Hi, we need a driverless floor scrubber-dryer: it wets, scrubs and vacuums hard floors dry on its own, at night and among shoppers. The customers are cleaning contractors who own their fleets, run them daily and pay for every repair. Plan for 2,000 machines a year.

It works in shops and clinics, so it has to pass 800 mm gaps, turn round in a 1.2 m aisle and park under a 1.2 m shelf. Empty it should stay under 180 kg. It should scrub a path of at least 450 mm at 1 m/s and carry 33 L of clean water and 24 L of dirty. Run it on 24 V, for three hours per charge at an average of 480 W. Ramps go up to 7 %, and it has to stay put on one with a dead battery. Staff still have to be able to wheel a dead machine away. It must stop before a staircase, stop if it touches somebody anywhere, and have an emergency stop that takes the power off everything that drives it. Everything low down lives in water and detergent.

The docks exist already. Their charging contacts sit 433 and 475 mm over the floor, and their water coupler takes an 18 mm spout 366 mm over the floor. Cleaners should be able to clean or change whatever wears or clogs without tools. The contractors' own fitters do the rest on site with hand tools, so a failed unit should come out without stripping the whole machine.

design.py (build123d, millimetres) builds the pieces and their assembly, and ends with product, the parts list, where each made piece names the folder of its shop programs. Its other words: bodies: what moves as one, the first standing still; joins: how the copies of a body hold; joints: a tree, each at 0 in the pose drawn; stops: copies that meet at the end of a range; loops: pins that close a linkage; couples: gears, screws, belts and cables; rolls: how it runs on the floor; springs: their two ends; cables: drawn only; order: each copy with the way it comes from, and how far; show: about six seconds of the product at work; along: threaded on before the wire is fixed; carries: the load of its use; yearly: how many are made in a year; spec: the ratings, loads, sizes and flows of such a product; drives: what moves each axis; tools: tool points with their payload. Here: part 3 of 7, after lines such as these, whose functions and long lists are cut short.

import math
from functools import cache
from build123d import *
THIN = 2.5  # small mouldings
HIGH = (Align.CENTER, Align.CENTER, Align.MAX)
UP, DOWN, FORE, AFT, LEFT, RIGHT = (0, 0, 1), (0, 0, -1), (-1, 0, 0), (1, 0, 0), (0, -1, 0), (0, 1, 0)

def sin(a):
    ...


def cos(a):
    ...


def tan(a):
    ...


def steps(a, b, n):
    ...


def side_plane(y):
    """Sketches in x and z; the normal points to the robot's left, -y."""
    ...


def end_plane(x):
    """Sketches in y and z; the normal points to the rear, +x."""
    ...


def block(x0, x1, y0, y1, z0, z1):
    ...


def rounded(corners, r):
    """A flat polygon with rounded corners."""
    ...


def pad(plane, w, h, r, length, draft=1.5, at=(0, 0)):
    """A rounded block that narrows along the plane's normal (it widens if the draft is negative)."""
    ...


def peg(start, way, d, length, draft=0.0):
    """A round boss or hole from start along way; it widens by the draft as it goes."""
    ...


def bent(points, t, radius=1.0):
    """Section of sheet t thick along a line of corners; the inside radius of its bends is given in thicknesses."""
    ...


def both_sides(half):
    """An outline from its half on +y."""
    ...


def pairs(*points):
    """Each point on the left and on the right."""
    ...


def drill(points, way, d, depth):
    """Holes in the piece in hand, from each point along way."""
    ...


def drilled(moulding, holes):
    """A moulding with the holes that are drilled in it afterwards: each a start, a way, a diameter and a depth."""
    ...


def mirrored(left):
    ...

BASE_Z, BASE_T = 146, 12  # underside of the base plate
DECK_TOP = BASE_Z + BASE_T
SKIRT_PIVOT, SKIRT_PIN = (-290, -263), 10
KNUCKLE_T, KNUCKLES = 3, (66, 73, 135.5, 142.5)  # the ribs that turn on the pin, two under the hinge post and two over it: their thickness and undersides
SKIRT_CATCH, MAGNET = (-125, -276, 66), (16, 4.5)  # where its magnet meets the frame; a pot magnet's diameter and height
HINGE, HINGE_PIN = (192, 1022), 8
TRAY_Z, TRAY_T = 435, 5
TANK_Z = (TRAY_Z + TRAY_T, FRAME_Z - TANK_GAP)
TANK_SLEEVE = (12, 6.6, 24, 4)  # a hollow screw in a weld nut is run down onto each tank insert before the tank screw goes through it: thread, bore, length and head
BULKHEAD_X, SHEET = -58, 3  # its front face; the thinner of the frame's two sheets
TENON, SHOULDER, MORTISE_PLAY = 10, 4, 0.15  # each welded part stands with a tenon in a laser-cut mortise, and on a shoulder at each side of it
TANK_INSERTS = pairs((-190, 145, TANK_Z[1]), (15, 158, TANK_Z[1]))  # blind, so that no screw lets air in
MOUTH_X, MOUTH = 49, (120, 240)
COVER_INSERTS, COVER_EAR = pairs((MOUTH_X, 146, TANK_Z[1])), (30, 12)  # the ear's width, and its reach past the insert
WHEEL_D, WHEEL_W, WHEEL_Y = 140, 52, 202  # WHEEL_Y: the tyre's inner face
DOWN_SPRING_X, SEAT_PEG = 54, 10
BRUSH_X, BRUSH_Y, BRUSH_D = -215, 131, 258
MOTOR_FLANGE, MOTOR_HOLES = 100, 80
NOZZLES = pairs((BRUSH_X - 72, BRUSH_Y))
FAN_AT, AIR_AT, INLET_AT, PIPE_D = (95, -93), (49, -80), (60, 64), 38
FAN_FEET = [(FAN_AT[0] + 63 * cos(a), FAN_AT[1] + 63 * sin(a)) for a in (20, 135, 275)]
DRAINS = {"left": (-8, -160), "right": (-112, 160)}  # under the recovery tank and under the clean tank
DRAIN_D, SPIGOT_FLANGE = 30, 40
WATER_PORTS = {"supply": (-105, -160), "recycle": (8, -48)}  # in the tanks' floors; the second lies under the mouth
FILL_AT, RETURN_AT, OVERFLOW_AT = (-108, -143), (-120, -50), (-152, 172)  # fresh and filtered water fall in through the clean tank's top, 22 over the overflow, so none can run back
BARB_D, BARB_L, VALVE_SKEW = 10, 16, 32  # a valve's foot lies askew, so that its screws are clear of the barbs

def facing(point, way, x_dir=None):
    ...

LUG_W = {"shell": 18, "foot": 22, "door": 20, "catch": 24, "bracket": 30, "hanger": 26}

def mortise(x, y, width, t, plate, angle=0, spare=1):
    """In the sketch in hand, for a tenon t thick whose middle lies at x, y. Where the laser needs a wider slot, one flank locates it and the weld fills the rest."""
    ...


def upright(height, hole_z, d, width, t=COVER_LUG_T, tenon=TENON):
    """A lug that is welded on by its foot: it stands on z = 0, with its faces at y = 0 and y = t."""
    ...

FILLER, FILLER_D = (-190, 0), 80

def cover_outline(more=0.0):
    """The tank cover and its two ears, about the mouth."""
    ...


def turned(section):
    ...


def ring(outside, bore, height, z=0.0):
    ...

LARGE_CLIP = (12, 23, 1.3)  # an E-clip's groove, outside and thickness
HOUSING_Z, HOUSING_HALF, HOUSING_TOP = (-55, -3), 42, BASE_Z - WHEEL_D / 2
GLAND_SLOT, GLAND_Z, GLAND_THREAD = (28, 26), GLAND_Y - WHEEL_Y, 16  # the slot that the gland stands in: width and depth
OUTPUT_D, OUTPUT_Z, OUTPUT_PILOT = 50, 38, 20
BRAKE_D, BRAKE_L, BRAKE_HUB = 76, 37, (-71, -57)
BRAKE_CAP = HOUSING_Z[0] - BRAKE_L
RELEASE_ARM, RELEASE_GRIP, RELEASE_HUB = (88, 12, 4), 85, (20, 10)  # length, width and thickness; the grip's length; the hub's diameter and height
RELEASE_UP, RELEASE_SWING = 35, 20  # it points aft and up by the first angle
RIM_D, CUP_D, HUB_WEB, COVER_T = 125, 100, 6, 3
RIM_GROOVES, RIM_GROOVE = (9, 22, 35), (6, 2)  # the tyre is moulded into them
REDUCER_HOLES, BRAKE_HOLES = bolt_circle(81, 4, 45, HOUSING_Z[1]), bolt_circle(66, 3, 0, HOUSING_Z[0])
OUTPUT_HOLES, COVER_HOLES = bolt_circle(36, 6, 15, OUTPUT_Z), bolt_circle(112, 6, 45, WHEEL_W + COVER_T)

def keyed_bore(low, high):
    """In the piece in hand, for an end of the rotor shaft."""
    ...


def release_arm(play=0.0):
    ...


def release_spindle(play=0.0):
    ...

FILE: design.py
def make_brake_body():
    """Springs clamp the disc until the coil is fed. A seal in its flange and a cap on its back keep water out. The cap's collar has a notch for the lever on either hand."""
    ends = [turn for angle in (RELEASE_UP, RELEASE_UP - RELEASE_SWING) for turn in (angle, 180 - angle)]
    with BuildPart() as brake:
        add(peg((0, 0, HOUSING_Z[0]), DOWN, BRAKE_D, BRAKE_L))
        chamfer(brake.edges().group_by(Axis.Z)[0], 1)
        add([peg((0, 0, HOUSING_Z[0]), DOWN, 20, 23), peg((0, 0, HOUSING_Z[0] - 4.8), DOWN, 57, 5.9)], mode=Mode.SUBTRACT)
        drill(BRAKE_HOLES, DOWN, 4.3, BRAKE_L)
        add(ring(RELEASE_HUB[0] + 14, RELEASE_HUB[0] + 0.4, RELEASE_HUB[1], BRAKE_CAP - RELEASE_HUB[1]))
        add([release_spindle(0.05), *(release_arm(0.3).rotate(Axis.Z, turn) for turn in ends)], mode=Mode.SUBTRACT)
    return brake.part


def make_brake_disc():
    with BuildPart() as disc:
        add([peg((0, 0, BRAKE_HUB[0]), UP, 18, BRAKE_HUB[1] - BRAKE_HUB[0]), peg((0, 0, HOUSING_Z[0] - 5), DOWN, 56, 5.5)])
        keyed_bore(*BRAKE_HUB)
    return disc.part


def make_cable_gland():
    with BuildPart() as gland:
        add(nut(GLAND_THREAD, 19, 3.5))
        add(turned([(5, -8), (GLAND_THREAD / 2, -8), (GLAND_THREAD / 2, 5.5), (10.6, 5.5), (10.6, 19), (7.6, 25), (5, 25)]))
    return gland.part


RIM_LINE = [(RIM_D / 2 - 0.5, 0), (RIM_D / 2, 0.5), *[(RIM_D / 2 - sunk * RIM_GROOVE[1], z + side * RIM_GROOVE[0] / 2) for z in RIM_GROOVES for sunk, side in ((0, -1), (1, -1), (1, 1), (0, 1))], (RIM_D / 2, WHEEL_W)]
HUB_SECTION = [(CUP_D / 2 + 0.5, 0), *RIM_LINE, (CUP_D / 2 + 0.5, WHEEL_W), (CUP_D / 2, WHEEL_W - 0.5), (CUP_D / 2, OUTPUT_Z + HUB_WEB), (OUTPUT_PILOT / 2, OUTPUT_Z + HUB_WEB),
               (OUTPUT_PILOT / 2, OUTPUT_Z + 0.5), (OUTPUT_PILOT / 2 + 0.5, OUTPUT_Z), (CUP_D / 2, OUTPUT_Z), (CUP_D / 2, 0.5)]
COVER_THREAD = (9, 11)  # the depth of the thread and of its hole


def make_wheel_hub():
    with BuildPart() as hub:
        add(turned(HUB_SECTION))
        drill(OUTPUT_HOLES, UP, 6.6, HUB_WEB)
        drill([(x, y, WHEEL_W) for x, y, _ in COVER_HOLES], DOWN, 4, COVER_THREAD[0])
        drill([(x, y, WHEEL_W) for x, y, _ in COVER_HOLES], DOWN, 3.3, COVER_THREAD[1])
    return hub.part


def make_wheel_cover():
    with BuildPart() as cover:
        with BuildSketch(Plane.XY.offset(WHEEL_W)):
            Circle(RIM_D / 2 + 4)
        extrude(amount=COVER_T)
        with Locations(COVER_HOLES):
            CounterSinkHole(2.25, 4.5, COVER_T, 90)
    return cover.part


def make_tyre():
    with BuildPart() as tyre:
        add(turned([(WHEEL_D / 2, WHEEL_W), (WHEEL_D / 2, 0), *RIM_LINE]))
        fillet(tyre.edges().filter_by(GeomType.CIRCLE).sort_by(SortBy.RADIUS)[-2:], 4)
    return tyre.part


# ---------------------------------------------------------------- brush deck, drawn raised
LIFT, WEAR = 70, 32  # the deck's travel; what is left of it when new brushes land: 24 for their wear and 8 for the foot of a ramp
DECK_STROKE = 50  # the actuator works on the lower link, part of the way along it
BRISTLE, BRUSH_T = 36, 16
HUB_Z = LIFT - WEAR + BRISTLE + BRUSH_T  # the brush's top
DECK_Z, DECK_T, DECK_R = 110, 8, 137
LINK_X, LINK_Z, LINK_L, LINK_WEB = -274, (190, 235), 105, (26, 52)  # pivots on the frame; a link's length, and the ends of its web
LINK_ANGLE = math.degrees(math.asin(LIFT / 2 / LINK_L))
DECK_PIN_X = LINK_X + LINK_L * cos(LINK_ANGLE)
ROD_ARM = LINK_L * DECK_STROKE / LIFT
ROD_PIN = (LINK_X + ROD_ARM * cos(LINK_ANGLE), 0, LINK_Z[0] + DECK_STROKE / 2)
LUG_Y, LUG_T, CHEEK_Y, CHEEK_T = 22, 5, 29, 4  # inner faces and thicknesses
PIN_D, BUSH = 10, (12, 18, 1.7)  # the bush's outside, flange and flange thickness
ACTUATOR_Z = 415
FLOATS = {"deck": 34, "squeegee": 22}  # the slots in the actuators' eyes; at full stroke, new brushes can still rise by 15, and the squeegee rides over the foot of a ramp
HANGER_Y = 10.5
SHAFT_D, KEY = 20, (6, 18)
BRUSH_PCD = 76
BRUSH_HOLES = [(BRUSH_PCD / 2 * cos(a), BRUSH_PCD / 2 * sin(a)) for a in (60, 180, 300)]
MAGNETS = [(-x, -y) for x, y in BRUSH_HOLES]  # between the driving screws
MOTOR_SCREWS = pairs((-MOTOR_HOLES / 2, MOTOR_HOLES / 2), (MOTOR_HOLES / 2, MOTOR_HOLES / 2))


def make_deck_plate():
    with BuildPart() as plate:
        with BuildSketch() as outline:
            with Locations(pairs((0, BRUSH_Y))):
                Circle(DECK_R)
            with Locations((0, 0)):
                Rectangle(150, 2 * BRUSH_Y)
            fillet([v for v in outline.vertices() if abs(abs(v.X) - 75) < 0.01], 12)
            with Locations(pairs((0, BRUSH_Y))):
                Circle(21, mode=Mode.SUBTRACT)
            for side in (-1, 1):
                mortise(DECK_PIN_X - BRUSH_X, side * (LUG_Y + LUG_T / 2), LUG_W["bracket"] - 2 * SHOULDER, LUG_T, DECK_T, spare=-side)
        extrude(amount=DECK_T)
        drill([(x, y + side * BRUSH_Y, 0) for x, y in MOTOR_SCREWS for side in (-1, 1)], UP, 8, DECK_T)
        drill([(x - BRUSH_X, y, 0) for x, y in NOZZLES], UP, 10, DECK_T)
    return plate.part


SPLASH_ARC, SPLASH_H, SPLASH_T = 270, 56, 3  # the curtain ends level with worn-out bristles, so it never carries the deck


def make_splash_skirt():
    with BuildPart() as curtain:
        with BuildSketch(Plane.XZ):
            with Locations((DECK_R + 0.05, 0)):
                Rectangle(SPLASH_T, SPLASH_H, align=(Align.MIN, Align.MAX))
        revolve(axis=Axis.Z, revolution_arc=SPLASH_ARC)
    return curtain.part


def make_deck_tower():
    top = [z + LIFT / 2 - DECK_Z - DECK_T for z in LINK_Z]
    with BuildPart() as tower:
        add(upright(top[1] + 14, top, PIN_D + 0.2, LUG_W["bracket"], LUG_T, DECK_T - 2))
        with BuildSketch(side_plane(LUG_T)):
            Polygon((-70, 0), (0, 0), (0, 24), (-15, 24), (-70, 8), align=None)
        extrude(amount=LUG_T)
    return tower.part


def make_link_bracket():
    return upright(LINK_Z[1] + 14 - DECK_TOP, [z - DECK_TOP for z in LINK_Z], PIN_D + 0.2, LUG_W["bracket"], LUG_T)


def make_actuator_hanger():
    return upright(TRAY_Z - ACTUATOR_Z + 11, [TRAY_Z - ACTUATOR_Z], PIN_D + 0.2, LUG_W["hanger"], LUG_T, TRAY_T - 1)


def make_deck_link():
    """A channel about its pivot on the frame."""
    y = CHEEK_Y + CHEEK_T / 2
    with BuildPart() as link:
        with BuildSketch(end_plane(LINK_WEB[0])):
            add(bent([(-y, 0), (-y, 22), (y, 22), (y, 0)], CHEEK_T))
        extrude(amount=LINK_WEB[1] - LINK_WEB[0], dir=AFT)
        for side in (-1, 1):
            with BuildSketch(side_plane(side * y + CHEEK_T / 2)):
                with Locations((LINK_L / 2, 0)):
                    SlotCenterToCenter(LINK_L, 24)
            extrude(amount=CHEEK_T, dir=LEFT)
        drill([(x, -40, 0) for x in (0, ROD_ARM, LINK_L)], RIGHT, BUSH[0], 80)
    return link.part


def flanged_bush(bore, outside, flange, t, length):
    """The flange lies under z = 0, the sleeve above it."""
    return turned([(bore / 2 + 0.02, -t), (flange / 2, -t), (flange / 2, 0), (outside / 2 + 0.02, 0), (outside / 2 + 0.02, length), (bore / 2 + 0.02, length)])


def pin_section(d, grip, groove, clip):
    """A headed pin with a groove for an E-clip; its head bears at z = 0 and its shank points to -z."""
    r, end = d / 2 - 0.01, -grip - clip - 3
    return [(0, 2.5), (d / 2 + 1.5, 2.5), (d / 2 + 2, 2), (d / 2 + 2, 0), (r, 0), (r, -grip), (groove / 2, -grip), (groove / 2, -grip - clip - 0.05), (r, -grip - clip - 0.05), (r, end + 0.6), (r - 0.6, end), (0, end)]


LINK_GRIP, HANGER_GRIP, HINGE_GRIP = 2 * (CHEEK_Y + CHEEK_T) + 0.4, 2 * (HANGER_Y + LUG_T) + 0.4, 142
SKIRT_GRIP = KNUCKLES[-1] + KNUCKLE_T - KNUCKLES[0] + 0.4
PINS = {"link": (PIN_D, LINK_GRIP, 8, 1), "hanger": (PIN_D, HANGER_GRIP, 8, 1), "hinge": (HINGE_PIN, HINGE_GRIP, 7, 0.9), "skirt": (SKIRT_PIN, SKIRT_GRIP, 8, 1)}


def make_link_pin():
    return turned(pin_section(*PINS["link"]))


def make_hanger_pin():
    return turned(pin_section(*PINS["hanger"]))


def make_hinge_pin():
    return turned(pin_section(*PINS["hinge"]))


def make_skirt_pin():
    return turned(pin_section(*PINS["skirt"]))


def make_actuator_housing():
    """About its rear pin; the rod points to -z and the motor lies at -x."""
    with BuildPart() as housing:
        with BuildSketch(Plane.XY.offset(-14)):
            with Locations((-19, 0)):
                SlotCenterToCenter(38, 42)
        extrude(amount=-30)
        fillet(housing.edges().filter_by(Plane.XY), 2.5)
        Box(20, 20, 15, align=HIGH)
        Cylinder(10, 20, rotation=(90, 0, 0))
        add([peg((0, 0, -40), DOWN, 32, 92), peg((-38, 0, -40), DOWN, 34, 62)])
        drill([(0, -20, 0)], RIGHT, PIN_D + 0.2, 40)
        drill([(0, 0, -42)], DOWN, 20.3, 100)
    return housing.part


def actuator_rod(shut, slot):
    """About its front pin, which hangs in the foot of a slot. Once brushes or blades have landed, the rod runs on and the pin floats in the slot."""
    with BuildPart() as rod:
        add(peg((0, 0, -12), UP, 20, shut - 32))
        chamfer(rod.edges().group_by(Axis.Z)[0], 2)
        with BuildSketch(side_plane(0)):
            SlotCenterPoint((0, slot / 2), (0, 0), PIN_D + 0.06)
        extrude(amount=20, both=True, mode=Mode.SUBTRACT)
    return rod.part


def make_gearmotor_case():
    with BuildPart() as case:
        with BuildSketch():
            RectangleRounded(MOTOR_FLANGE, MOTOR_FLANGE, 9)
        extrude(amount=8)
        add(turned([(0, -4), (20, -4), (20, 0), (44, 0), (44, 62), (40, 66), (40, 70), (43, 70), (43, 176), (39, 176), (39, 190), (36, 194), (0, 194)]))
        add(peg((-22, 0, 190), UP, 16, 12))  # cable gland
        drill([(*p, 0) for p in MOTOR_SCREWS], UP, 9, 8)
        drill([(0, 0, -4)], UP, SHAFT_D + 5.2, 44)
    return case.part


SHAFT_END = HUB_Z - 4 - DECK_Z - DECK_T  # about the motor's flange
HUB_TOP = DECK_Z - 2 - DECK_Z - DECK_T


def make_gearmotor_shaft():
    with BuildPart() as shaft:
        add(turned([(0, SHAFT_END), (SHAFT_D / 2 - 0.6, SHAFT_END), (SHAFT_D / 2 - 0.01, SHAFT_END + 0.6), (SHAFT_D / 2 - 0.01, HUB_TOP), (SHAFT_D / 2 + 2.5, HUB_TOP), (SHAFT_D / 2 + 2.5, 39.8), (0, 39.8)]))
        add(block(SHAFT_D / 2 - 3, SHAFT_D / 2 + 2.5, -KEY[0] / 2 + 0.02, KEY[0] / 2 - 0.02, SHAFT_END + 2, SHAFT_END + 2 + KEY[1]))  # key, as supplied
        drill([(0, 0, SHAFT_END)], UP, 8, 20)
    return shaft.part


BRUSH_HUB_SECTION = [(SHAFT_D / 2, -5), (24, -5), (25, -4), (25, 0), (47.5, 0), (48, 0.5), (48, 8), (20, 8), (20, DECK_Z - 2.5 - HUB_Z), (19.5, DECK_Z - 2 - HUB_Z), (SHAFT_D / 2, DECK_Z - 2 - HUB_Z)]

def make_brush_hub():
    with BuildPart() as hub:
        add(turned(BRUSH_HUB_SECTION))
        add(block(0, SHAFT_D / 2 + 2.8, -KEY[0] / 2, KEY[0] / 2, -10, 30), mode=Mode.SUBTRACT)
        drill([(*p, 0) for p in BRUSH_HOLES], UP, 6, 8)
        drill([(*p, 0) for p in MAGNETS], UP, 4, 8)
    return hub.part


def make_hub_magnet():
    """Its stud points to +z."""
    return turned([(0, -MAGNET[1]), (MAGNET[0] / 2, -MAGNET[1]), (MAGNET[0] / 2, 0), (2, 0), (2, 6), (0, 6)])


def make_brush_disc():
    """About its top face: a gutter catches the water and six holes pass it to the bristles. Three screw heads drive it, three magnets hold it up, and it pulls off by hand."""
    r = BRUSH_D / 2 - 4
    with BuildPart() as disc:
        add(turned([(25.2, 0), (62, 0), (66, -8), (78, -8), (82, 0), (r - 4, 0), (r, -4), (r, -BRUSH_T), (25.2, -BRUSH_T)]))
        drill([(*p, 0) for p in BRUSH_HOLES], DOWN, 10.6, BRUSH_T)
        add([peg((*p, -2), UP, d, 2, 45) for p, d in [((0, 0), 50.4), *((p, 10.6) for p in BRUSH_HOLES)]], mode=Mode.SUBTRACT)  # lead-ins
        drill([(*p, 0) for p in MAGNETS], DOWN, MAGNET[0] + 1.5, MAGNET[1])
        drill([(72 * cos(a), 72 * sin(a), 0) for a in steps(30, 330, 6)], DOWN, 10, BRUSH_T)
    return disc.part


def make_brush_bristles():
    with BuildPart() as bristles:
        add(turned([(84, 0), (BRUSH_D / 2 - 7, 0), (BRUSH_D / 2, -BRISTLE), (82, -BRISTLE)]))
        with Locations((0, 0, -BRISTLE / 2 - 2)):
            with PolarLocations(105, 36):
                Box(60, 4, BRISTLE, mode=Mode.SUBTRACT)
    return bristles.part


# ---------------------------------------------------------------- squeegee
ARC_X = -110  # centre of the beam's curve
BEAM_R, BEAM_Z, BEAM_WALL = (394, 430), (18, 64), 3
BEAM_ANGLE, CAP_ANGLE, BLADE_ANGLE = 31, 51, 54.5
BLADE_T, BLADE_H, BLADE_SQUEEZE = 4, 60, 0.7
BLADE_PINS, BLADE_PIN, BLADE_PIN_Z = (-46, -33, -15, 15, 33, 46), (3, 30), 45  # cross pins in the carrier, on which both blades hang
BLADE_FLEX = 2  # the castors land when the blades have been pressed down this far, and lie over
SEAL_ANGLE, SEAL_T, CAP_GROOVE = 49, 10, 42  # foam blocks shut both ends of the suction channel
MID_R = sum(BEAM_R) / 2
ARM_Z, ARM_T = 80, 8
FOOT_ANGLE, KNOB_ANGLE, CAP_KNOB_ANGLE = 13.5, 26.5, 40
SWING_X, SWING_PIN, STOP_ARM, STOP_D = 20, 20, 78, 10
DOWN_SPRING, SEAT_T = (32, 4, 44, 54), 2  # outside, wire, fitted and free length: 230 N on the lever, 90 N on the floor
SWING = 12  # two degrees more, and the mop bar meets a rear castor
# The arm rocks on a shaft through the swing pin's head, so that the blades follow the floor. It hangs on the shaft by two rod ends, whose nuts set the blades' pitch.
ROLL_Z, ROLL_SHAFT, ROD_ENDS_X = 52, 16, (-32, 128)
SWING_HEAD, ROLL_HOLE, ROLL = 32, 35, 2.4  # the head ends the roll in the arm's hole: 19 mm under one drive wheel
ROD_END, ROD_END_BALL, THIN_NUT = (10, 28, 10.5, 48, 29), (19.05, 14), (10, 16, 5)  # bore and thread, the eye's diameter and width, the stud's reach and its thread; the ball's diameter and width
LEVER_PIVOT, LEVER_HORN, LEVER_Z, WEB_T = (-45, 118), (104, 245), 92, 6
SQUEEGEE_STROKE, SQUEEGEE_LIFT = 25, 15  # the actuator's stroke, and the part of it that raises the blades by 40
SMALL_CASTORS = pairs((200, 160))
BAR_X, BAR_HALF, BAR, BAR_Z = 150, 280, 25, 33
BAR_SCREWS, MOP_SCREWS = pairs((BAR_X, 72, ARM_Z + ARM_T)), pairs((BAR_X, 262, BAR_Z + BAR))
ELBOW_R, ELBOW_LEG = 20, 10  # raised, the suction elbow passes under the rear shell
ELBOW_Z = BEAM_Z[1] + 1
STUB_TOP, SUCTION_Z = ELBOW_Z + ELBOW_LEG + 5, ELBOW_Z + ELBOW_LEG + ELBOW_R
SPIRIT_LEVEL, LEVEL_ANGLE = (20, 6), -8  # it lies on the beam, and shows the blades' pitch


def on_arc(angle, z, r=MID_R):
    return (ARC_X + r * cos(angle), r * sin(angle), z)


def arc_bar(inner, outer, low, high, start, end, draft=1.5, corner=0.0):
    """A bar on the squeegee's curve; inner and outer are its radii at the top."""
    lean = (high - low) * tan(draft)
    face = rounded([(inner - lean, low), (outer + lean, low), (outer, high), (inner, high)], 0)
    if corner:
        face = face.fillet_2d(corner, face.vertices().sort_by(Axis.Y)[2:])
    return Solid.revolve(Plane((ARC_X, 0, 0), (cos(start), sin(start), 0), (sin(start), -cos(start), 0)) * face, end - start, Axis((ARC_X, 0, 0), UP))


def arc_plane(angle, z):
    return Plane(on_arc(angle, z), (cos(angle), sin(angle), 0), UP)


@cache
def beam_body(wall=0.0):
    body = arc_bar(BEAM_R[0] + wall, BEAM_R[1] - wall, BEAM_Z[0] - wall, BEAM_Z[1] - wall, -BEAM_ANGLE - wall, BEAM_ANGLE + wall, corner=4 - wall)
    seats = [pad(arc_plane(side * angle, 50), 26 - 2 * wall, w - 2 * wall, 6 - wall, ARM_Z - 50 - wall, 2) for side in (-1, 1) for angle, w in ((FOOT_ANGLE, 36), (KNOB_ANGLE - 1.5, 66))]
    stub = Solid.make_cone(15.5 - wall, 15 - wall, STUB_TOP - 50 + wall, Plane(on_arc(0, 50)))
    return body.fuse(*seats, stub)


BEAM_FEET, FOOT_BOSS = [on_arc(side * FOOT_ANGLE, ARM_Z) for side in (-1, 1)], 11


def beam_casting():
    with BuildPart() as beam:
        add(beam_body())
        add(beam_body(BEAM_WALL).cut(*[peg(p, DOWN, 13, FOOT_BOSS, -2) for p in BEAM_FEET]), mode=Mode.SUBTRACT)
        add([peg(p, DOWN, 4.2, FOOT_BOSS + 1, 1.2) for p in BEAM_FEET], mode=Mode.SUBTRACT)  # cored for the tap drill
        drill([on_arc(side * KNOB_ANGLE, ARM_Z) for side in (-1, 1)], DOWN, 6.6, BEAM_WALL)
    return beam.part


def make_squeegee_beam():
    return drilled(beam_casting(), [(p, DOWN, 6, FOOT_BOSS) for p in BEAM_FEET])


CARRIER_R = (BEAM_R[0] + BEAM_WALL + BLADE_T - BLADE_SQUEEZE, BEAM_R[1] - BEAM_WALL - BLADE_T + BLADE_SQUEEZE)
CARRIER_TOP = BEAM_Z[1] - BEAM_WALL
CARRIER_KNOBS = [on_arc(side * a, CARRIER_TOP) for a in (KNOB_ANGLE, CAP_KNOB_ANGLE) for side in (-1, 1)]  # each has a threaded insert


def carrier_body():
    return carrier_pocket(1 - CAP_ANGLE, CAP_ANGLE - 1, BEAM_Z[0] + 2, CARRIER_TOP, 0, 1.5)


CARRIER_BAYS = [(-3.5, 3.5), *(sorted((side * (a - 1.8), side * (a + 1.8))) for a in (KNOB_ANGLE, CAP_KNOB_ANGLE) for side in (-1, 1))]  # cored from below: the suction neck and the bosses


def carrier_pocket(start, end, low, high, wall, draft):
    """A piece of the curve, with draft on its ends too; it opens downward, or upward if the draft is negative."""
    pocket = arc_bar(CARRIER_R[0] + wall, CARRIER_R[1] - wall, low, high, start - 1, end + 1, draft)
    for angle, way in ((start, 1), (end, -1)):
        pocket = pocket.split(Plane(on_arc(angle, high), z_dir=(-way * sin(angle), way * cos(angle), -tan(draft))))
    return pocket


def carrier_troughs():
    """Cored from above, between the bays; their floor is the low roof that keeps the air fast."""
    ends = sorted([1.1 - CAP_ANGLE, CAP_ANGLE - 1.1, *(a for bay in CARRIER_BAYS for a in bay)])
    return [carrier_pocket(a + 0.35, b - 0.35, BEAM_Z[0] + 2 + THIN, CARRIER_TOP + 1, 2, -0.6) for a, b in zip(ends[::2], ends[1::2])]


def blade_pin_holes(d):
    return [(on_arc(a, BLADE_PIN_Z, BEAM_R[1]), (-cos(a), -sin(a), 0), d, BEAM_R[1] - BEAM_R[0]) for a in BLADE_PINS]


def carrier_moulding():
    """The wedge between the two blades and the roof of the suction channel; the yellow knobs draw it up into the beam."""
    with BuildPart() as carrier:
        add(carrier_body())
        add(carrier_troughs(), mode=Mode.SUBTRACT)
        bosses = [peg(Vector(p) - Vector(0, 0, 13), UP, 11.5, 14, 1) for p in CARRIER_KNOBS]
        add([carrier_pocket(a, b, BEAM_Z[0], CARRIER_TOP - THIN, THIN, 1.5).cut(*bosses) for a, b in CARRIER_BAYS], mode=Mode.SUBTRACT)
        drill(CARRIER_KNOBS, DOWN, 7, 13)
        with BuildSketch(Plane(on_arc(0, CARRIER_TOP))):
            SlotOverall(40, 15, 90)
        extrude(amount=-THIN, mode=Mode.SUBTRACT)
    return carrier.part


def make_blade_carrier():
    return drilled(carrier_moulding(), blade_pin_holes(BLADE_PIN[0] - 0.1))


def make_end_seal():
    """It lies flat; its height runs along y."""
    with BuildPart() as seal:
        with BuildSketch():
            Rectangle(REAR_BLADE_R - FRONT_BLADE_R - BLADE_T + 1, BEAM_Z[0] + 2, align=(Align.CENTER, Align.MIN))
        extrude(amount=SEAL_T / 2, both=True)
    return seal.part


def cap_body(side, wall=0.0):
    start, end = sorted((side * (BEAM_ANGLE + 0.1 - wall), side * (CAP_ANGLE + wall)))
    body = arc_bar(BEAM_R[0] + wall, BEAM_R[1] - wall, BEAM_Z[0] - wall, BEAM_Z[1] - wall, start, end, corner=4 - wall)
    for angle, way in ((start, 1), (end, -1)) * (not wall):  # draft on both ends
        body = body.split(Plane(on_arc(angle, BEAM_Z[0]), z_dir=(-way * sin(angle), way * cos(angle), -tan(0.7))))
    if wall:
        return body
    start, end = sorted(side * (CAP_GROOVE + half) for half in (-0.09, 0.09))
    groove = arc_bar(BEAM_R[0] - 4, BEAM_R[1] + 4, 0, BEAM_Z[1] + 3, start, end) - arc_bar(BEAM_R[0] + 0.6, BEAM_R[1] - 0.6, -1, BEAM_Z[1] + 0.4, start - 1, end + 1, corner=4)
    return body.fuse(pad(arc_plane(side * (CAP_KNOB_ANGLE + 1), BEAM_Z[1] - 1), 27, 62, 4, 2.2, 30)) - groove


CAP_HOLES = [(on_arc(-CAP_KNOB_ANGLE, BEAM_Z[1] + 2), DOWN, 6.6, BEAM_WALL + 2)]


def cap_moulding():
    with BuildPart() as cap:
        add(cap_body(-1))
        add(cap_body(-1, BEAM_WALL), mode=Mode.SUBTRACT)
    return cap.part


def make_end_cap_left():
    return drilled(cap_moulding(), CAP_HOLES)


def make_end_cap_right():
    return mirrored(make_end_cap_left())


REAR_BLADE_R, FRONT_BLADE_R = CARRIER_R[1] + 0.65, CARRIER_R[0] - 0.65 - BLADE_T  # their inner faces
FRONT_BLADE_ANGLE, NOTCHES, NOTCH = 50, (-36, -22, -8, 8, 22, 36), (1, 9)  # a notch's width in degrees, and its height


def make_rear_blade():
    with BuildPart() as blade:
        add(arc_bar(REAR_BLADE_R, REAR_BLADE_R + BLADE_T, 0, BLADE_H, -BLADE_ANGLE, BLADE_ANGLE, 0))
    return drilled(blade.part, blade_pin_holes(BLADE_PIN[0] + 1))


def make_front_blade():
    with BuildPart() as blade:
        add(arc_bar(FRONT_BLADE_R, FRONT_BLADE_R + BLADE_T, 0, BLADE_H, -FRONT_BLADE_ANGLE, FRONT_BLADE_ANGLE, 0))
        add([arc_bar(FRONT_BLADE_R - 2, FRONT_BLADE_R + 6, -1, NOTCH[1], a - NOTCH[0] / 2, a + NOTCH[0] / 2, 0) for a in NOTCHES], mode=Mode.SUBTRACT)  # the water gets in here
    return drilled(blade.part, blade_pin_holes(BLADE_PIN[0] + 1))


def make_swing_arm():
    fx, fy, _ = on_arc(FOOT_ANGLE, 0)
    cx, cy = SMALL_CASTORS[1]
    with BuildPart() as arm:
        with BuildSketch(Plane.XY.offset(ARM_Z)):
            add(rounded([*both_sides([(ROD_ENDS_X[0] - 14, 14), (SWING_X - 8, 36), (120, 36), (130, 86), (cx - 16, cy + 16), (cx + 18, cy + 16), (cx + 24, fy + 18), (fx + 14, fy + 15), (fx + 16, fy - 15), (225, 52), (190, 24)])], 8))
            with Locations((SWING_X, 0)):
                Circle(ROLL_HOLE / 2, mode=Mode.SUBTRACT)
            with Locations([(x, 0) for x in ROD_ENDS_X]):
                Circle(ROD_END[0] / 2 + 0.25, mode=Mode.SUBTRACT)
            with Locations((SWING_X + STOP_ARM, 0)):
                Circle(STOP_D / 2 + 0.1, mode=Mode.SUBTRACT)
            with Locations(pairs((fx + 15, fy))):
                SlotCenterToCenter(30, 6.6, mode=Mode.SUBTRACT)  # a beam that catches on something pulls out of these
        extrude(amount=ARM_T, dir=UP)
        drill([(x, y, ARM_Z) for x, y, _ in BAR_SCREWS], UP, 6.6, ARM_T)
        drill([(*p, ARM_Z) for p in SMALL_CASTORS], UP, 9, ARM_T)
    return arm.part


SWING_BUSH = (SWING_PIN, 23, 30, 1.5, 10)
BOSS_Z = (ARM_Z + ARM_T + SWING_BUSH[3] + 0.1, 126)
SWING_NECK, SWING_WASHER = 16, (30, 17, 3)  # the pin's end; the washer's outside, bore and thickness
SWING_SHOULDER = BOSS_Z[1] + SWING_BUSH[3] + 0.4 - ARM_Z - ARM_T
SWING_GROOVE = SWING_SHOULDER + SWING_WASHER[2] + 0.2
SWING_EYE = ROLL_Z - ARM_Z - ARM_T  # the cross hole, under the head's shoulder
SWING_FOOT = SWING_EYE - ROLL_SHAFT / 2 - 6
SWING_PIN_SECTION = [(0, SWING_FOOT), (SWING_HEAD / 2 - 1, SWING_FOOT), (SWING_HEAD / 2, SWING_FOOT + 1), (SWING_HEAD / 2, -0.5), (SWING_HEAD / 2 - 0.5, 0), (SWING_PIN / 2 - 0.02, 0), (SWING_PIN / 2 - 0.02, SWING_SHOULDER - 0.6), (SWING_PIN / 2 - 0.6, SWING_SHOULDER),
                     (SWING_NECK / 2, SWING_SHOULDER), (SWING_NECK / 2, SWING_GROOVE), (LARGE_CLIP[0] / 2, SWING_GROOVE), (LARGE_CLIP[0] / 2, SWING_GROOVE + LARGE_CLIP[2] + 0.05), (SWING_NECK / 2, SWING_GROOVE + LARGE_CLIP[2] + 0.05),
                     (SWING_NECK / 2, SWING_GROOVE + 4), (SWING_NECK / 2 - 0.6, SWING_GROOVE + 4.6), (0, SWING_GROOVE + 4.6)]
SWING_BOSS_SECTION = [(SWING_BUSH[1] / 2 + 0.4, 0), (15.5, 0), (16, 0.5), (16, BOSS_Z[1] - BOSS_Z[0] - 0.5), (15.5, BOSS_Z[1] - BOSS_Z[0]), (SWING_BUSH[1] / 2 + 0.4, BOSS_Z[1] - BOSS_Z[0]), (SWING_BUSH[1] / 2, BOSS_Z[1] - BOSS_Z[0] - 0.4), (SWING_BUSH[1] / 2, 0.4)]


def make_swing_pin():
    with BuildPart() as pin:
        add(turned(SWING_PIN_SECTION))
        drill([(-SWING_HEAD / 2, 0, SWING_EYE)], AFT, ROLL_SHAFT, SWING_HEAD)
    return pin.part


ROLL_SHAFT_L = ROD_ENDS_X[1] - ROD_ENDS_X[0] + ROD_END_BALL[1]
ROLL_SHAFT_END = [(0, 0), (ROD_END[0] / 2 - 0.5, 0), (ROD_END[0] / 2 + 0.01, 0.5), (ROD_END[0] / 2 + 0.01, ROD_END_BALL[1]), (ROLL_SHAFT / 2 - 1.5, ROD_END_BALL[1]), (ROLL_SHAFT / 2 - 0.02, ROD_END_BALL[1] + 1.5)]
ROLL_SHAFT_SECTION = ROLL_SHAFT_END + [(r, ROLL_SHAFT_L - z) for r, z in ROLL_SHAFT_END[::-1]]


def make_roll_shaft():
    return turned(ROLL_SHAFT_SECTION)


def make_rod_end_body():
    """About its ball; the bore runs along x and the stud points up."""
    d, eye, width, reach, thread = ROD_END
    with BuildPart() as body:
        Cylinder(eye / 2, width, rotation=(0, 90, 0))
        fillet(body.edges().filter_by(GeomType.CIRCLE), 1.5)
        add(turned([(0, eye / 2 - 2), (d / 2 + 0.8, eye / 2 - 2), (d / 2 + 0.6, eye / 2 + 1.5), (d / 2, reach - thread), (d / 2, reach - 1.5), (d / 2 - 1, reach), (0, reach)]))
        Sphere(ROD_END_BALL[0] / 2 + 0.03, mode=Mode.SUBTRACT)
    return body.part


def make_rod_end_ball():
    d, width = ROD_END_BALL
    with BuildPart() as ball:
        Sphere(d / 2)
        Box(width, d, d, mode=Mode.INTERSECT)
        drill([(-width / 2, 0, 0)], AFT, ROD_END[0], width)
    return ball.part


def make_swing_boss():
    return turned(SWING_BOSS_SECTION)


LEVER_WEB = (-20, 112)  # its ends


def make_lever_cheek():
    (px, pz), (hx, hz) = LEVER_PIVOT, LEVER_HORN
    with BuildPart() as cheek:
        with BuildSketch(side_plane(CHEEK_T)):
            Polygon((px, pz - 12), (LEVER_WEB[0], LEVER_Z), (hx + 12, LEVER_Z), (hx + 12, hz), (hx - 12, hz), (hx - 30, pz + 12), (px, pz + 12), align=None)
            with Locations(LEVER_PIVOT, LEVER_HORN):
                Circle(12)
        extrude(amount=CHEEK_T, dir=LEFT)
        drill([(px, 0, pz), (hx, 0, hz)], RIGHT, BUSH[0], CHEEK_T)
    return cheek.part


def make_lever_web():
    with BuildPart() as web:
        with BuildSketch(Plane.XY.offset(LEVER_Z)):
            with Locations((sum(LEVER_WEB) / 2, 0)):
                Rectangle(LEVER_WEB[1] - LEVER_WEB[0], 2 * CHEEK_Y)
            with Locations((SWING_X, 0)):
                Circle(16.15, mode=Mode.SUBTRACT)
            with Locations((DOWN_SPRING_X, 0)):
                Circle(SEAT_PEG / 2, mode=Mode.SUBTRACT)
            SlotArc(Edge.make_circle(STOP_ARM, Plane((SWING_X, 0, 0)), 0.15 - SWING, SWING - 0.15), STOP_D + 0.6, mode=Mode.SUBTRACT)  # the swing's stops
        extrude(amount=WEB_T, dir=UP)
    return web.part


SEAT_GRIP = 0.08  # a side, in a reamed hole; the spring holds the seat's flange down
SEAT_SECTION = [(0, -5), (SEAT_PEG / 2 - 0.5, -5), (SEAT_PEG / 2 + SEAT_GRIP, -4.4), (SEAT_PEG / 2 + SEAT_GRIP, 0), (DOWN_SPRING[0] / 2, 0), (DOWN_SPRING[0] / 2, SEAT_T), (11.5, SEAT_T), (10, SEAT_T + 6), (0, SEAT_T + 6)]


def make_spring_seat():
    return turned(SEAT_SECTION)


def make_lever_bracket():
    return upright(BASE_Z - LEVER_PIVOT[1] + 13, [BASE_Z - LEVER_PIVOT[1]], PIN_D + 0.2, LUG_W["bracket"], LUG_T)


def make_mop_bar():
    with BuildPart() as bar:
        with BuildSketch(side_plane(BAR_HALF)):
            RectangleRounded(BAR, BAR, 1)
            Rectangle(BAR - 6, BAR - 6, mode=Mode.SUBTRACT)
        extrude(amount=2 * BAR_HALF, dir=LEFT)
        drill([(0, y, BAR / 2) for _, y, _ in BAR_SCREWS], DOWN, 6.6, 3)
        drill([(0, y, -BAR / 2) for _, y, _ in BAR_SCREWS], UP, 11, 3)
        drill([(0, y, BAR / 2) for _, y, _ in MOP_SCREWS], DOWN, 5.5, BAR)
    return bar.part


def make_mop():
    """A microfibre strip on a plastic back."""
    with BuildPart() as mop:
        with BuildSketch(side_plane(BAR_HALF)):
            Polygon((-11, 0), (11, 0), (11, -12), (5, -BAR_Z), (-5, -BAR_Z), (-11, -12), align=None)
        extrude(amount=2 * BAR_HALF, dir=LEFT)
        drill([(0, y, 0) for _, y, _ in MOP_SCREWS], DOWN, 5, 12)
    return mop.part


def make_spirit_level():
    r, h = SPIRIT_LEVEL[0] / 2, SPIRIT_LEVEL[1]
    return turned([(0, 0), (r, 0), (r, h - 0.5), (r - 0.5, h), (r - 2, h), (r - 2, h - 0.6), (0, h)])


def make_suction_elbow():
    """Rubber cuff on the beam's stub; its mouth points forward."""
    knee, top = (0, 0, ELBOW_LEG), ELBOW_LEG + ELBOW_R
    path = Wire([Edge.make_line((0, 0, 0), knee), Edge.make_three_point_arc(knee, (-ELBOW_R * (1 - cos(45)), 0, ELBOW_LEG + ELBOW_R * sin(45)), (-ELBOW_R, 0, top)), Edge.make_line((-ELBOW_R, 0, top), (-42, 0, top))])
    with BuildPart() as elbow:
        with BuildSketch():
            Circle(18.5)
            Circle(15.3, mode=Mode.SUBTRACT)
        sweep(path=path)
    return elbow.part


def hose_clip(d):
    with BuildPart() as clip:
        add(ring(d + 1.6, d + 0.04, 9))
        with Locations((d / 2 + 3.5, 0, 4.5)):
            Box(6, 16, 9)
            Cylinder(2.5, 28, rotation=(90, 0, 0))
    return clip.part


def hand_knob(d, height, stud, length, flutes):
    """Bears at z = 0, like a screw."""
    with BuildPart() as knob:
        add(turned([(0, -length), (stud / 2 - 0.6, -length), (stud / 2, 0.6 - length), (stud / 2, 0), (stud + 1, 0), (stud + 1, height * 0.35), (d / 2, height * 0.45), (d / 2, height - 1.5), (d / 2 - 1.5, height), (0, height)]))
        cut = d * (0.2 if flutes < 8 else 0.04)
        with Locations((0, 0, height * 0.7)):
            with PolarLocations(d / 2 + cut / 3, flutes):
                Cylinder(cut, height * 0.7, mode=Mode.SUBTRACT)
    return knob.part


def castor_stem(size):
    d, _, _, _, stud, length = size
    return turned([(0, length), (stud / 2, length), (stud / 2, 0), (0.2 * d + 7, 0), (0.2 * d + 7, -4), (4, -4), (4, -10.2), (6, -10.2), (6, -12), (0, -12)])


def castor_fork(size):
    d, w, h, trail, _, _ = size
    axle, t = (trail, d / 2 - h), 2.5
    with BuildPart() as fork:
        with BuildSketch(side_plane(w / 2 + 1 + t)):
            with Locations(axle):
                Circle(7)
            with Locations((0, -9)):
                Rectangle(0.4 * d + 12, 4)
            make_hull()
        extrude(amount=w + 2 + 2 * t, dir=LEFT)
        add(block(-99, 99, -w / 2 - 1, w / 2 + 1, -200, -10), mode=Mode.SUBTRACT)
        add(peg((0, 0, -7.5), UP, 0.4 * d + 14, 3.4))
        add(peg((axle[0], -w / 2 - 6, axle[1]), RIGHT, 6, w + 12))
        drill([(0, 0, 0)], DOWN, 8.2, 12)
    return fork.part


def castor_wheel(size):
    d, w, h, trail, _, _ = size
    with BuildPart() as wheel:
        with Locations((trail, 0, d / 2 - h)):
            Cylinder(d / 2, w, rotation=(90, 0, 0))
            fillet(wheel.edges().filter_by(GeomType.CIRCLE), 0.2 * w)
            Cylinder(7, w + 1.6, rotation=(90, 0, 0))
            Cylinder(3.1, 2 * w, rotation=(90, 0, 0), mode=Mode.SUBTRACT)
    return wheel.part


TANK_WALL = 7
CLEAN_PLAN, CLEAN_DRAFT = [(-332, 112), (-205, 246), (-62, 246)], 3.5  # 33 litres
WASTE_PLAN = [(-53, 221), (66, 221), (146, 141)]  # 24 litres reach z = 804, 22 under the end of the inlet pipe
BEAD, FRONT_BEADS, REAR_BEADS = (30, 14, 18), (525, 605, 685, 765), (575, 715)  # grooves that brace its flat walls against the vacuum: mouth, floor and depth; their heights
PIPE_WALL, PIPE_FOOT, AIR_PIPE_TOP, INLET_TOP = 3, 412, TANK_Z[1] - 2, TANK_Z[1] - 18  # the pipes are welded in against a gauge that lies on the mouth
OVERFLOW, OVERFLOW_Z = (16, 2), (418, TANK_Z[1] - TANK_WALL - 22)  # the pipe's outside and wall; its ends. It vents the clean tank too
INSERT_D, COVER_COLLAR = 16, 5  # the cover lands on the collars of its own two inserts, so it follows the tank
LEVEL_SEATS = [(-228, -66, TANK_Z[1]), (48, -180, TANK_Z[1])]  # in holes like the inserts'
FAN_Z = DECK_TOP + 20
FAN_NECK, EXHAUST_AT = FAN_Z + 140, (FAN_AT[0] - 23, FAN_AT[1] - 55, FAN_Z + 97)
CUFF_R = PIPE_D / 2 - 0.6  # rubber cuffs are stretched onto the pipes


def beaded_side(wall):
    """The recovery tank seen from the side, with its grooves."""
    mouth, floor, depth = BEAD
    def wall_line(x, heights, way):
        return [(x + way * sunk * depth, z + side * (floor if sunk else mouth) / 2) for z in heights for sunk, side in ((0, -1), (1, -1), (1, 1), (0, 1))]
    front, rear = WASTE_PLAN[0][0], WASTE_PLAN[-1][0]
    with BuildSketch() as outline:
        Polygon((rear, 400), *wall_line(rear, REAR_BEADS, -1), (rear, 900), (front, 900), *wall_line(front, FRONT_BEADS, 1)[::-1], (front, 400), align=None)
        fillet([v for v in outline.vertices() if v.X in (front, rear)], TANK_WALL + 5)
        fillet([v for v in outline.vertices() if abs(abs(v.X - (front + rear) / 2) - (rear - front) / 2 + depth) < 0.01], 6)
        if wall:
            offset(amount=-wall)
    return Solid.extrude(side_plane(300) * outline.face(), (0, -600, 0))


@cache
def tank_body(clean, wall=0.0):
    with BuildPart() as tank:
        with BuildSketch(Plane.XY.offset(TANK_Z[0])):
            add(rounded(both_sides(CLEAN_PLAN if clean else WASTE_PLAN)[::-1], 50 if clean else 40))
        extrude(amount=TANK_Z[1] - TANK_Z[0], taper=CLEAN_DRAFT * clean)
        fillet(tank.edges().group_by(Axis.Z)[0] + tank.edges().group_by(Axis.Z)[-1], 14)
        if wall:
            offset(amount=-wall)
    return tank.part if clean else (tank.part & beaded_side(wall)).solid()


def tank_holes(clean):
    """Holes in the floor, as place and diameter."""
    ports = [(p, BARB_D + 2) for name, p in WATER_PORTS.items() if (name != "recycle") == clean]
    return ports + ([(DRAINS["right"], DRAIN_D), (OVERFLOW_AT, OVERFLOW[0])] if clean else [(DRAINS["left"], DRAIN_D), (AIR_AT, PIPE_D), (INLET_AT, PIPE_D)])


def tank(clean):
    with BuildPart() as vessel:
        add(tank_body(clean))
        add(tank_body(clean, TANK_WALL), mode=Mode.SUBTRACT)
        for p, d in tank_holes(clean):
            drill([(*p, TANK_Z[0] - 1)], UP, d, TANK_WALL + 2)
        drill([p for p in TANK_INSERTS + COVER_INSERTS + LEVEL_SEATS if (p[0] < BULKHEAD_X) == clean], DOWN, INSERT_D, 10)
        if clean:
            drill([(*p, TANK_Z[1]) for p in (FILL_AT, RETURN_AT)], DOWN, BARB_D + 2, 10)
        with BuildSketch(Plane.XY.offset(TANK_Z[1] - TANK_WALL - 1)):
            with Locations(FILLER if clean else (MOUTH_X, 0)):
                Circle(FILLER_D / 2) if clean else RectangleRounded(*MOUTH, 40)
        extrude(amount=TANK_WALL + 2, mode=Mode.SUBTRACT)
    return vessel.part


def make_clean_tank():
    return tank(True)


def make_recovery_tank():
    return tank(False)


def make_air_pipe():
    return ring(PIPE_D, PIPE_D - 2 * PIPE_WALL, AIR_PIPE_TOP - PIPE_FOOT)


def make_inlet_pipe():
    return ring(PIPE_D, PIPE_D - 2 * PIPE_WALL, INLET_TOP - PIPE_FOOT)


def make_overflow_pipe():
    return ring(OVERFLOW[0], OVERFLOW[0] - 2 * OVERFLOW[1], OVERFLOW_Z[1] - OVERFLOW_Z[0])


SPIGOT_SECTION = [(12, TANK_WALL), (12, -32), (DRAIN_D / 2 - 0.5, -32), (DRAIN_D / 2 + 0.8, -28), (DRAIN_D / 2 + 0.8, -3), (SPIGOT_FLANGE / 2, -3), (SPIGOT_FLANGE / 2, 0), (DRAIN_D / 2, 0), (DRAIN_D / 2, TANK_WALL)]


def make_drain_spigot():
    return turned(SPIGOT_SECTION)


def make_tank_fitting():
    return turned([(3.5, TANK_WALL), (3.5, -22), (BARB_D / 2, -22), (BARB_D / 2, -6), (8.5, -6), (8.5, 0), (BARB_D / 2 + 0.98, 0), (BARB_D / 2 + 0.98, TANK_WALL)])


PICKUP_SPIGOT, STRAINER, STRAINER_WINDOWS = (11.6, 30), (30, 230, 370), (6, 10, 175)  # diameter and height; diameter, height and height over the stem; count, width and height


def make_pickup_fitting():
    """A tank fitting with a spigot inside, for the strainer."""
    r, top = PICKUP_SPIGOT[0] / 2, TANK_WALL + PICKUP_SPIGOT[1]
    with BuildPart() as fitting:
        add(make_tank_fitting())
        add(turned([(3.5, TANK_WALL), (r, TANK_WALL), (r, top - 3), (r - 1.2, top), (3.5, top)]))
    return fitting.part


def make_pickup_strainer():
    """It stands on the tank's floor and draws from above the silt. Its stem ends under the mouth, and lifts it out for rinsing."""
    r, grip, (_, top, stem), (count, width, height) = STRAINER[0] / 2, PICKUP_SPIGOT[0] / 2 - 0.2, STRAINER, STRAINER_WINDOWS
    with BuildPart() as strainer:
        add(turned([(r - 3, 0), (r, 0), (r, top), (4, top + 8), (4, stem - 12), (11, stem - 6), (11, stem), (0, stem), (0, top - 2), (r - 2, top - 2), (r - 2, PICKUP_SPIGOT[1]), (grip, PICKUP_SPIGOT[1]), (grip, 10)]))
        with Locations((0, 0, top - 6 - height / 2)):
            with PolarLocations(r - 2, count):
                Box(6, width, height, mode=Mode.SUBTRACT)  # the mesh in these windows is left out
    return strainer.part


def make_tank_insert():
    """Flush with the tank's top."""
    return turned([(0, -14), (INSERT_D / 2 - 0.02, -14), (INSERT_D / 2 - 0.02, 0), (3, 0), (3, -11), (0, -11)])


def make_cover_insert():
    with BuildPart() as insert:
        add([make_tank_insert(), ring(INSERT_D + 4, 6, COVER_COLLAR)])
    return insert.part


def make_tank_sleeve():
    """Its tip stands on z = 0."""
    thread, bore, length, head = TANK_SLEEVE
    with BuildPart() as sleeve:
        add([ring(thread, bore, length), Pos(0, 0, length) * nut(bore, 17, head)])
    return sleeve.part


def make_level_sensor():
    """Its rubber collar is pushed into the tank's top."""
    return turned([(0, -370), (4, -370), (4, -12), (INSERT_D / 2 - 1, -12), (INSERT_D / 2 + 0.5, -9), (INSERT_D / 2 + 0.5, 0), (10, 0), (10, 14), (0, 14)])


GASKET_T = 7  # closed-cell foam, squeezed by 2 when the cover lies on its collars


def make_tank_gasket():
    with BuildPart() as gasket:
        with BuildSketch():
            RectangleRounded(MOUTH[0] + 24, MOUTH[1] + 24, 52)
            RectangleRounded(MOUTH[0] + 2, MOUTH[1] + 2, 41, mode=Mode.SUBTRACT)
        extrude(amount=GASKET_T)
    return gasket.part


# The air leaves the tank through a float valve that hangs under the cover, passes the HEPA filter in a hood on the cover, and goes down the air pipe to the fan.
COVER_Z, COVER_PLATE = TANK_Z[1] + COVER_COLLAR, 6
FLOAT_AT, FLOAT_HOLE, FLOAT_BALL, FLOAT_SEAT, FLOAT_CAGE = (AIR_AT[0], -14), 36, 40, 28, 68
FLOAT_REST = -FLOAT_CAGE + math.sqrt(FLOAT_BALL ** 2 - 16 ** 2) / 2  # the ball's centre, under the cover
FLOAT_TRAVEL = -2 - math.sqrt(FLOAT_BALL ** 2 - FLOAT_SEAT ** 2) / 2 - FLOAT_REST
HOOD_AT, HOOD_SPAN, HOOD_R, HOOD_EARS, HOOD_RISE = (AIR_AT[0], (AIR_AT[1] + FLOAT_AT[1]) / 2), FLOAT_AT[1] - AIR_AT[1], 40, 53, 2
HOOD_KNOBS, WELL_NUT = [(HOOD_AT[0] + side * HOOD_EARS, HOOD_AT[1]) for side in (-1, 1)], 9.5
HEPA = (66, 56)
HOOD_H = HEPA[1] - HOOD_RISE - 0.5 + THIN
DEFLECTOR = (70, 3, 33)  # a tube over the inlet pipe turns the jet down into the basket: outside, wall and length
PIPE_SEAL = (52, PIPE_D - 8, 10)


def make_tank_cover():
    with BuildPart() as cover:
        with BuildSketch():
            add(cover_outline())
            with Locations([(0, y) for _, y, _ in COVER_INSERTS]):
                Circle(3.3, mode=Mode.SUBTRACT)
            for (x, y), d in ((AIR_AT, PIPE_D - 2 * PIPE_WALL), (FLOAT_AT, FLOAT_HOLE), *((p, WELL_NUT) for p in HOOD_KNOBS)):
                with Locations((x - MOUTH_X, y)):
                    Circle(d / 2, mode=Mode.SUBTRACT)
        extrude(amount=COVER_PLATE)
    return cover.part


def make_pipe_seal():
    return ring(*PIPE_SEAL)


def make_deflector():
    return ring(DEFLECTOR[0], DEFLECTOR[0] - 2 * DEFLECTOR[1], DEFLECTOR[2])


def hood_body(wall=0.0):
    """About the underside of its flange."""
    with BuildPart() as body:
        with BuildSketch():
            SlotCenterToCenter(HOOD_SPAN, 2 * (HOOD_R - wall), 90)
        extrude(amount=HOOD_H - wall, taper=1)
        fillet(body.edges().group_by(Axis.Z)[-1], 5 - wall)
    return body.part


def hood_form():
    with BuildPart() as form:
        with BuildSketch():
            SlotCenterToCenter(HOOD_SPAN, 2 * HOOD_R + 12, 90)
            SlotCenterToCenter(2 * HOOD_EARS, 20)
        extrude(amount=3)
        add(hood_body())
    return form.part


def make_filter_hood():
    with BuildPart() as hood:
        add(hood_form())
        add(hood_body(THIN), mode=Mode.SUBTRACT)
        drill([(side * HOOD_EARS, 0, 0) for side in (-1, 1)], UP, 5.5, 3)
    return hood.part


HOOD_GASKET_T = 3


def make_hood_gasket():
    with BuildPart() as gasket:
        with BuildSketch():
            SlotCenterToCenter(HOOD_SPAN, 2 * HOOD_R + 12, 90)
            SlotCenterToCenter(HOOD_SPAN, 2 * (HOOD_R - THIN), 90, mode=Mode.SUBTRACT)
        extrude(amount=HOOD_GASKET_T)
    return gasket.part


def make_well_nut():
    """Closed at its foot, so that it lets no air in; its flange sets the squeeze of the hood's gasket."""
    return turned([(0, -15), (WELL_NUT / 2, -15), (WELL_NUT / 2, 0), (6.3, 0), (6.3, HOOD_RISE), (2.5, HOOD_RISE), (2.5, -12), (0, -12)])


def filler_body(wall=0.0):
    return turned([(0, -40 + wall), (FILLER_D / 2 - 3 - wall, -40 + wall), (FILLER_D / 2 - 0.4 - wall, -TANK_WALL), (FILLER_D / 2 - 0.2 - wall, wall), (0, wall)])


def make_filler_strainer():
    with BuildPart() as strainer:
        add(filler_body())
        add(ring(FILLER_D + 18, FILLER_D - 4, 2))
        add(filler_body(2.2), mode=Mode.SUBTRACT)
        with BuildSketch(Plane.XY.offset(-41)):
            with GridLocations(7, 0, 7, 1):
                SlotOverall(40, 2, 90)
        extrude(amount=5, mode=Mode.SUBTRACT)
    return strainer.part


def make_filler_cap():
    with BuildPart() as cap:
        add(turned([(FILLER_D / 2 - 4.5, -6), (FILLER_D / 2 - 2.2, -6), (FILLER_D / 2 - 2.2, 2), (FILLER_D / 2 + 5, 2), (FILLER_D / 2 + 5, 4.5), (0, 4.5), (0, 2), (FILLER_D / 2 - 4.5, 2)]))
        add(pad(Plane.XY.offset(4), 40, 4, 1.5, 14))
    return cap.part


BASKET_H, BASKET_SEAT = 44, 48  # its rim and the end of the pipe, over its floor
BASKET_Z = INLET_TOP - BASKET_SEAT


def basket_body(wall=0.0):
    """About the inlet pipe, on its floor."""
    return pad(Plane.XY.offset(BASKET_H + wall), 108 - 2 * wall, 92 - 2 * wall, 28 - wall, -BASKET_H, 2, (-11, 2))


def basket_sleeve():
    return peg((0, 0, BASKET_SEAT + 2), DOWN, PIPE_D + 4.5, BASKET_SEAT + 1, 0.6)


def basket_bore():
    """It slips over the pipe, and a lip rests on the pipe's end."""
    return peg((0, 0, BASKET_SEAT), DOWN, PIPE_D + 0.4, BASKET_SEAT + 20, 0.55).fuse(peg((0, 0, BASKET_SEAT + 2), DOWN, PIPE_D - 2 * PIPE_WALL, 3, 1))


def make_debris_basket():
    with BuildPart() as basket:
        add(basket_body())
        add(basket_body(2), mode=Mode.SUBTRACT)
        add(basket_sleeve())
        add(basket_bore(), mode=Mode.SUBTRACT)
        with BuildSketch():
            with Locations((-40, 2)):
                with GridLocations(0, 6, 1, 10):
                    SlotOverall(28, 2)
        extrude(amount=2, mode=Mode.SUBTRACT)
    return basket.part


def make_float_cage():
    """About the cover's underside. Its seat faces down: rising water lifts the ball onto it."""
    r = FLOAT_BALL / 2 + 0.5
    with BuildPart() as cage:
        add(turned([(FLOAT_SEAT / 2, -2), (FLOAT_SEAT / 2, COVER_PLATE), (FLOAT_HOLE / 2 + 0.3, COVER_PLATE), (FLOAT_HOLE / 2 + 0.3, 0), (r + 3, 0), (r + 3, -FLOAT_CAGE - 2), (8, -FLOAT_CAGE - 2), (8, -FLOAT_CAGE), (r, -FLOAT_CAGE), (r, -2)]))
        with Locations((0, 0, -FLOAT_CAGE / 2 + 1)):
            with PolarLocations(r + 1, 6):
                Box(8, 14, FLOAT_CAGE - 12, mode=Mode.SUBTRACT)
    return cage.part


def make_float_ball():
    with BuildPart() as ball:
        Sphere(FLOAT_BALL / 2)
    return ball.part


def make_fan_housing():
    """About the underside of its feet; the outlet points to -y."""
    with BuildPart() as housing:
        add(turned([(0, 4), (36, 4), (39, 7), (39, 72), (55, 78), (55, 122), (24, 128), (PIPE_D / 2, 128), (PIPE_D / 2, 150), (0, 150)]))
        with BuildSketch():
            for x, y in FAN_FEET:
                SlotCenterPoint(((x - FAN_AT[0]) * 0.72, (y - FAN_AT[1]) * 0.72), (x - FAN_AT[0], y - FAN_AT[1]), 16)
        extrude(amount=5)
        add(peg((-23, -30, 97), LEFT, 34, 34))
        add(turned([(0, 12), (17, 12), (17, 66), (5, 66), (5, 84), (50, 84), (50, 116), (16, 121), (16, 151), (0, 151)]), mode=Mode.SUBTRACT)
        drill([(-23, -30, 97)], LEFT, 29, 35)
        drill([(x - FAN_AT[0], y - FAN_AT[1], 0) for x, y in FAN_FEET], UP, 5.5, 5)
    return housing.part


def make_fan_rotor():
    with BuildPart() as rotor:
        add(turned([(0, 12.2), (16.6, 12.2), (16.6, 65.8), (4.9, 65.8), (4.9, 88), (47, 88), (47, 90), (8, 92), (0, 104)]))
        with Locations((0, 0, 100)):
            with PolarLocations(31, 9):
                Box(30, 1.5, 22, rotation=(0, 0, 35))
    return rotor.part


def make_muffler():
    return turned([(16.5, 0), (20, 0), (27, 6), (27, 40), (22, 44), (14, 44), (14, 9), (16.5, 9)])

def make_hepa_filter():
    """It stands on the cover over the air pipe, and the hood presses on its soft end caps."""
    d, h = HEPA
    with BuildPart() as cartridge:
        add(turned([(14, -5), (PIPE_D / 2 - PIPE_WALL + 0.3, -5), (PIPE_D / 2 - PIPE_WALL + 0.3, 0), (d / 2, 0), (d / 2, h), (0, h), (0, h - 5), (20, h - 5), (20, 5), (14, 5)]))
        with Locations((0, 0, h / 2)):
            with PolarLocations(d / 2 - 6, 10):
                Box(18, 9, h - 10, mode=Mode.SUBTRACT)  # the pleats in these windows are left out
    return cartridge.part


def duct(way, stations):
    """A rubber duct through circles that all face one way: each a centre, an outside and a bore."""
    outer, inner = ([Wire.make_circle(station[k] / 2, facing(station[0], way, AFT)) for station in stations] for k in (1, 2))
    with BuildPart() as piece:
        add(Solid.make_loft(outer, True))
        add(Solid.make_loft(inner, True), mode=Mode.SUBTRACT)
    return piece.part


def s_bend(start, end, way, outside, bore):
    """Stations that leave start and reach end along the way."""
    run = Vector(way) * (Vector(end) - Vector(start)).dot(Vector(way))
    return [(Vector(start) + run * f + (Vector(end) - Vector(start) - run) * (1 - cos(180 * f)) / 2, outside, bore) for f in steps(0, 1, 9)]


def make_fan_duct():
    size = (PIPE_D + 7, 2 * CUFF_R)
    return duct(UP, [((*FAN_AT, FAN_NECK), *size), *s_bend((*FAN_AT, FAN_NECK + 11), (*AIR_AT, PIPE_FOOT - 1), UP, *size), ((*AIR_AT, PIPE_FOOT + 14), *size)])
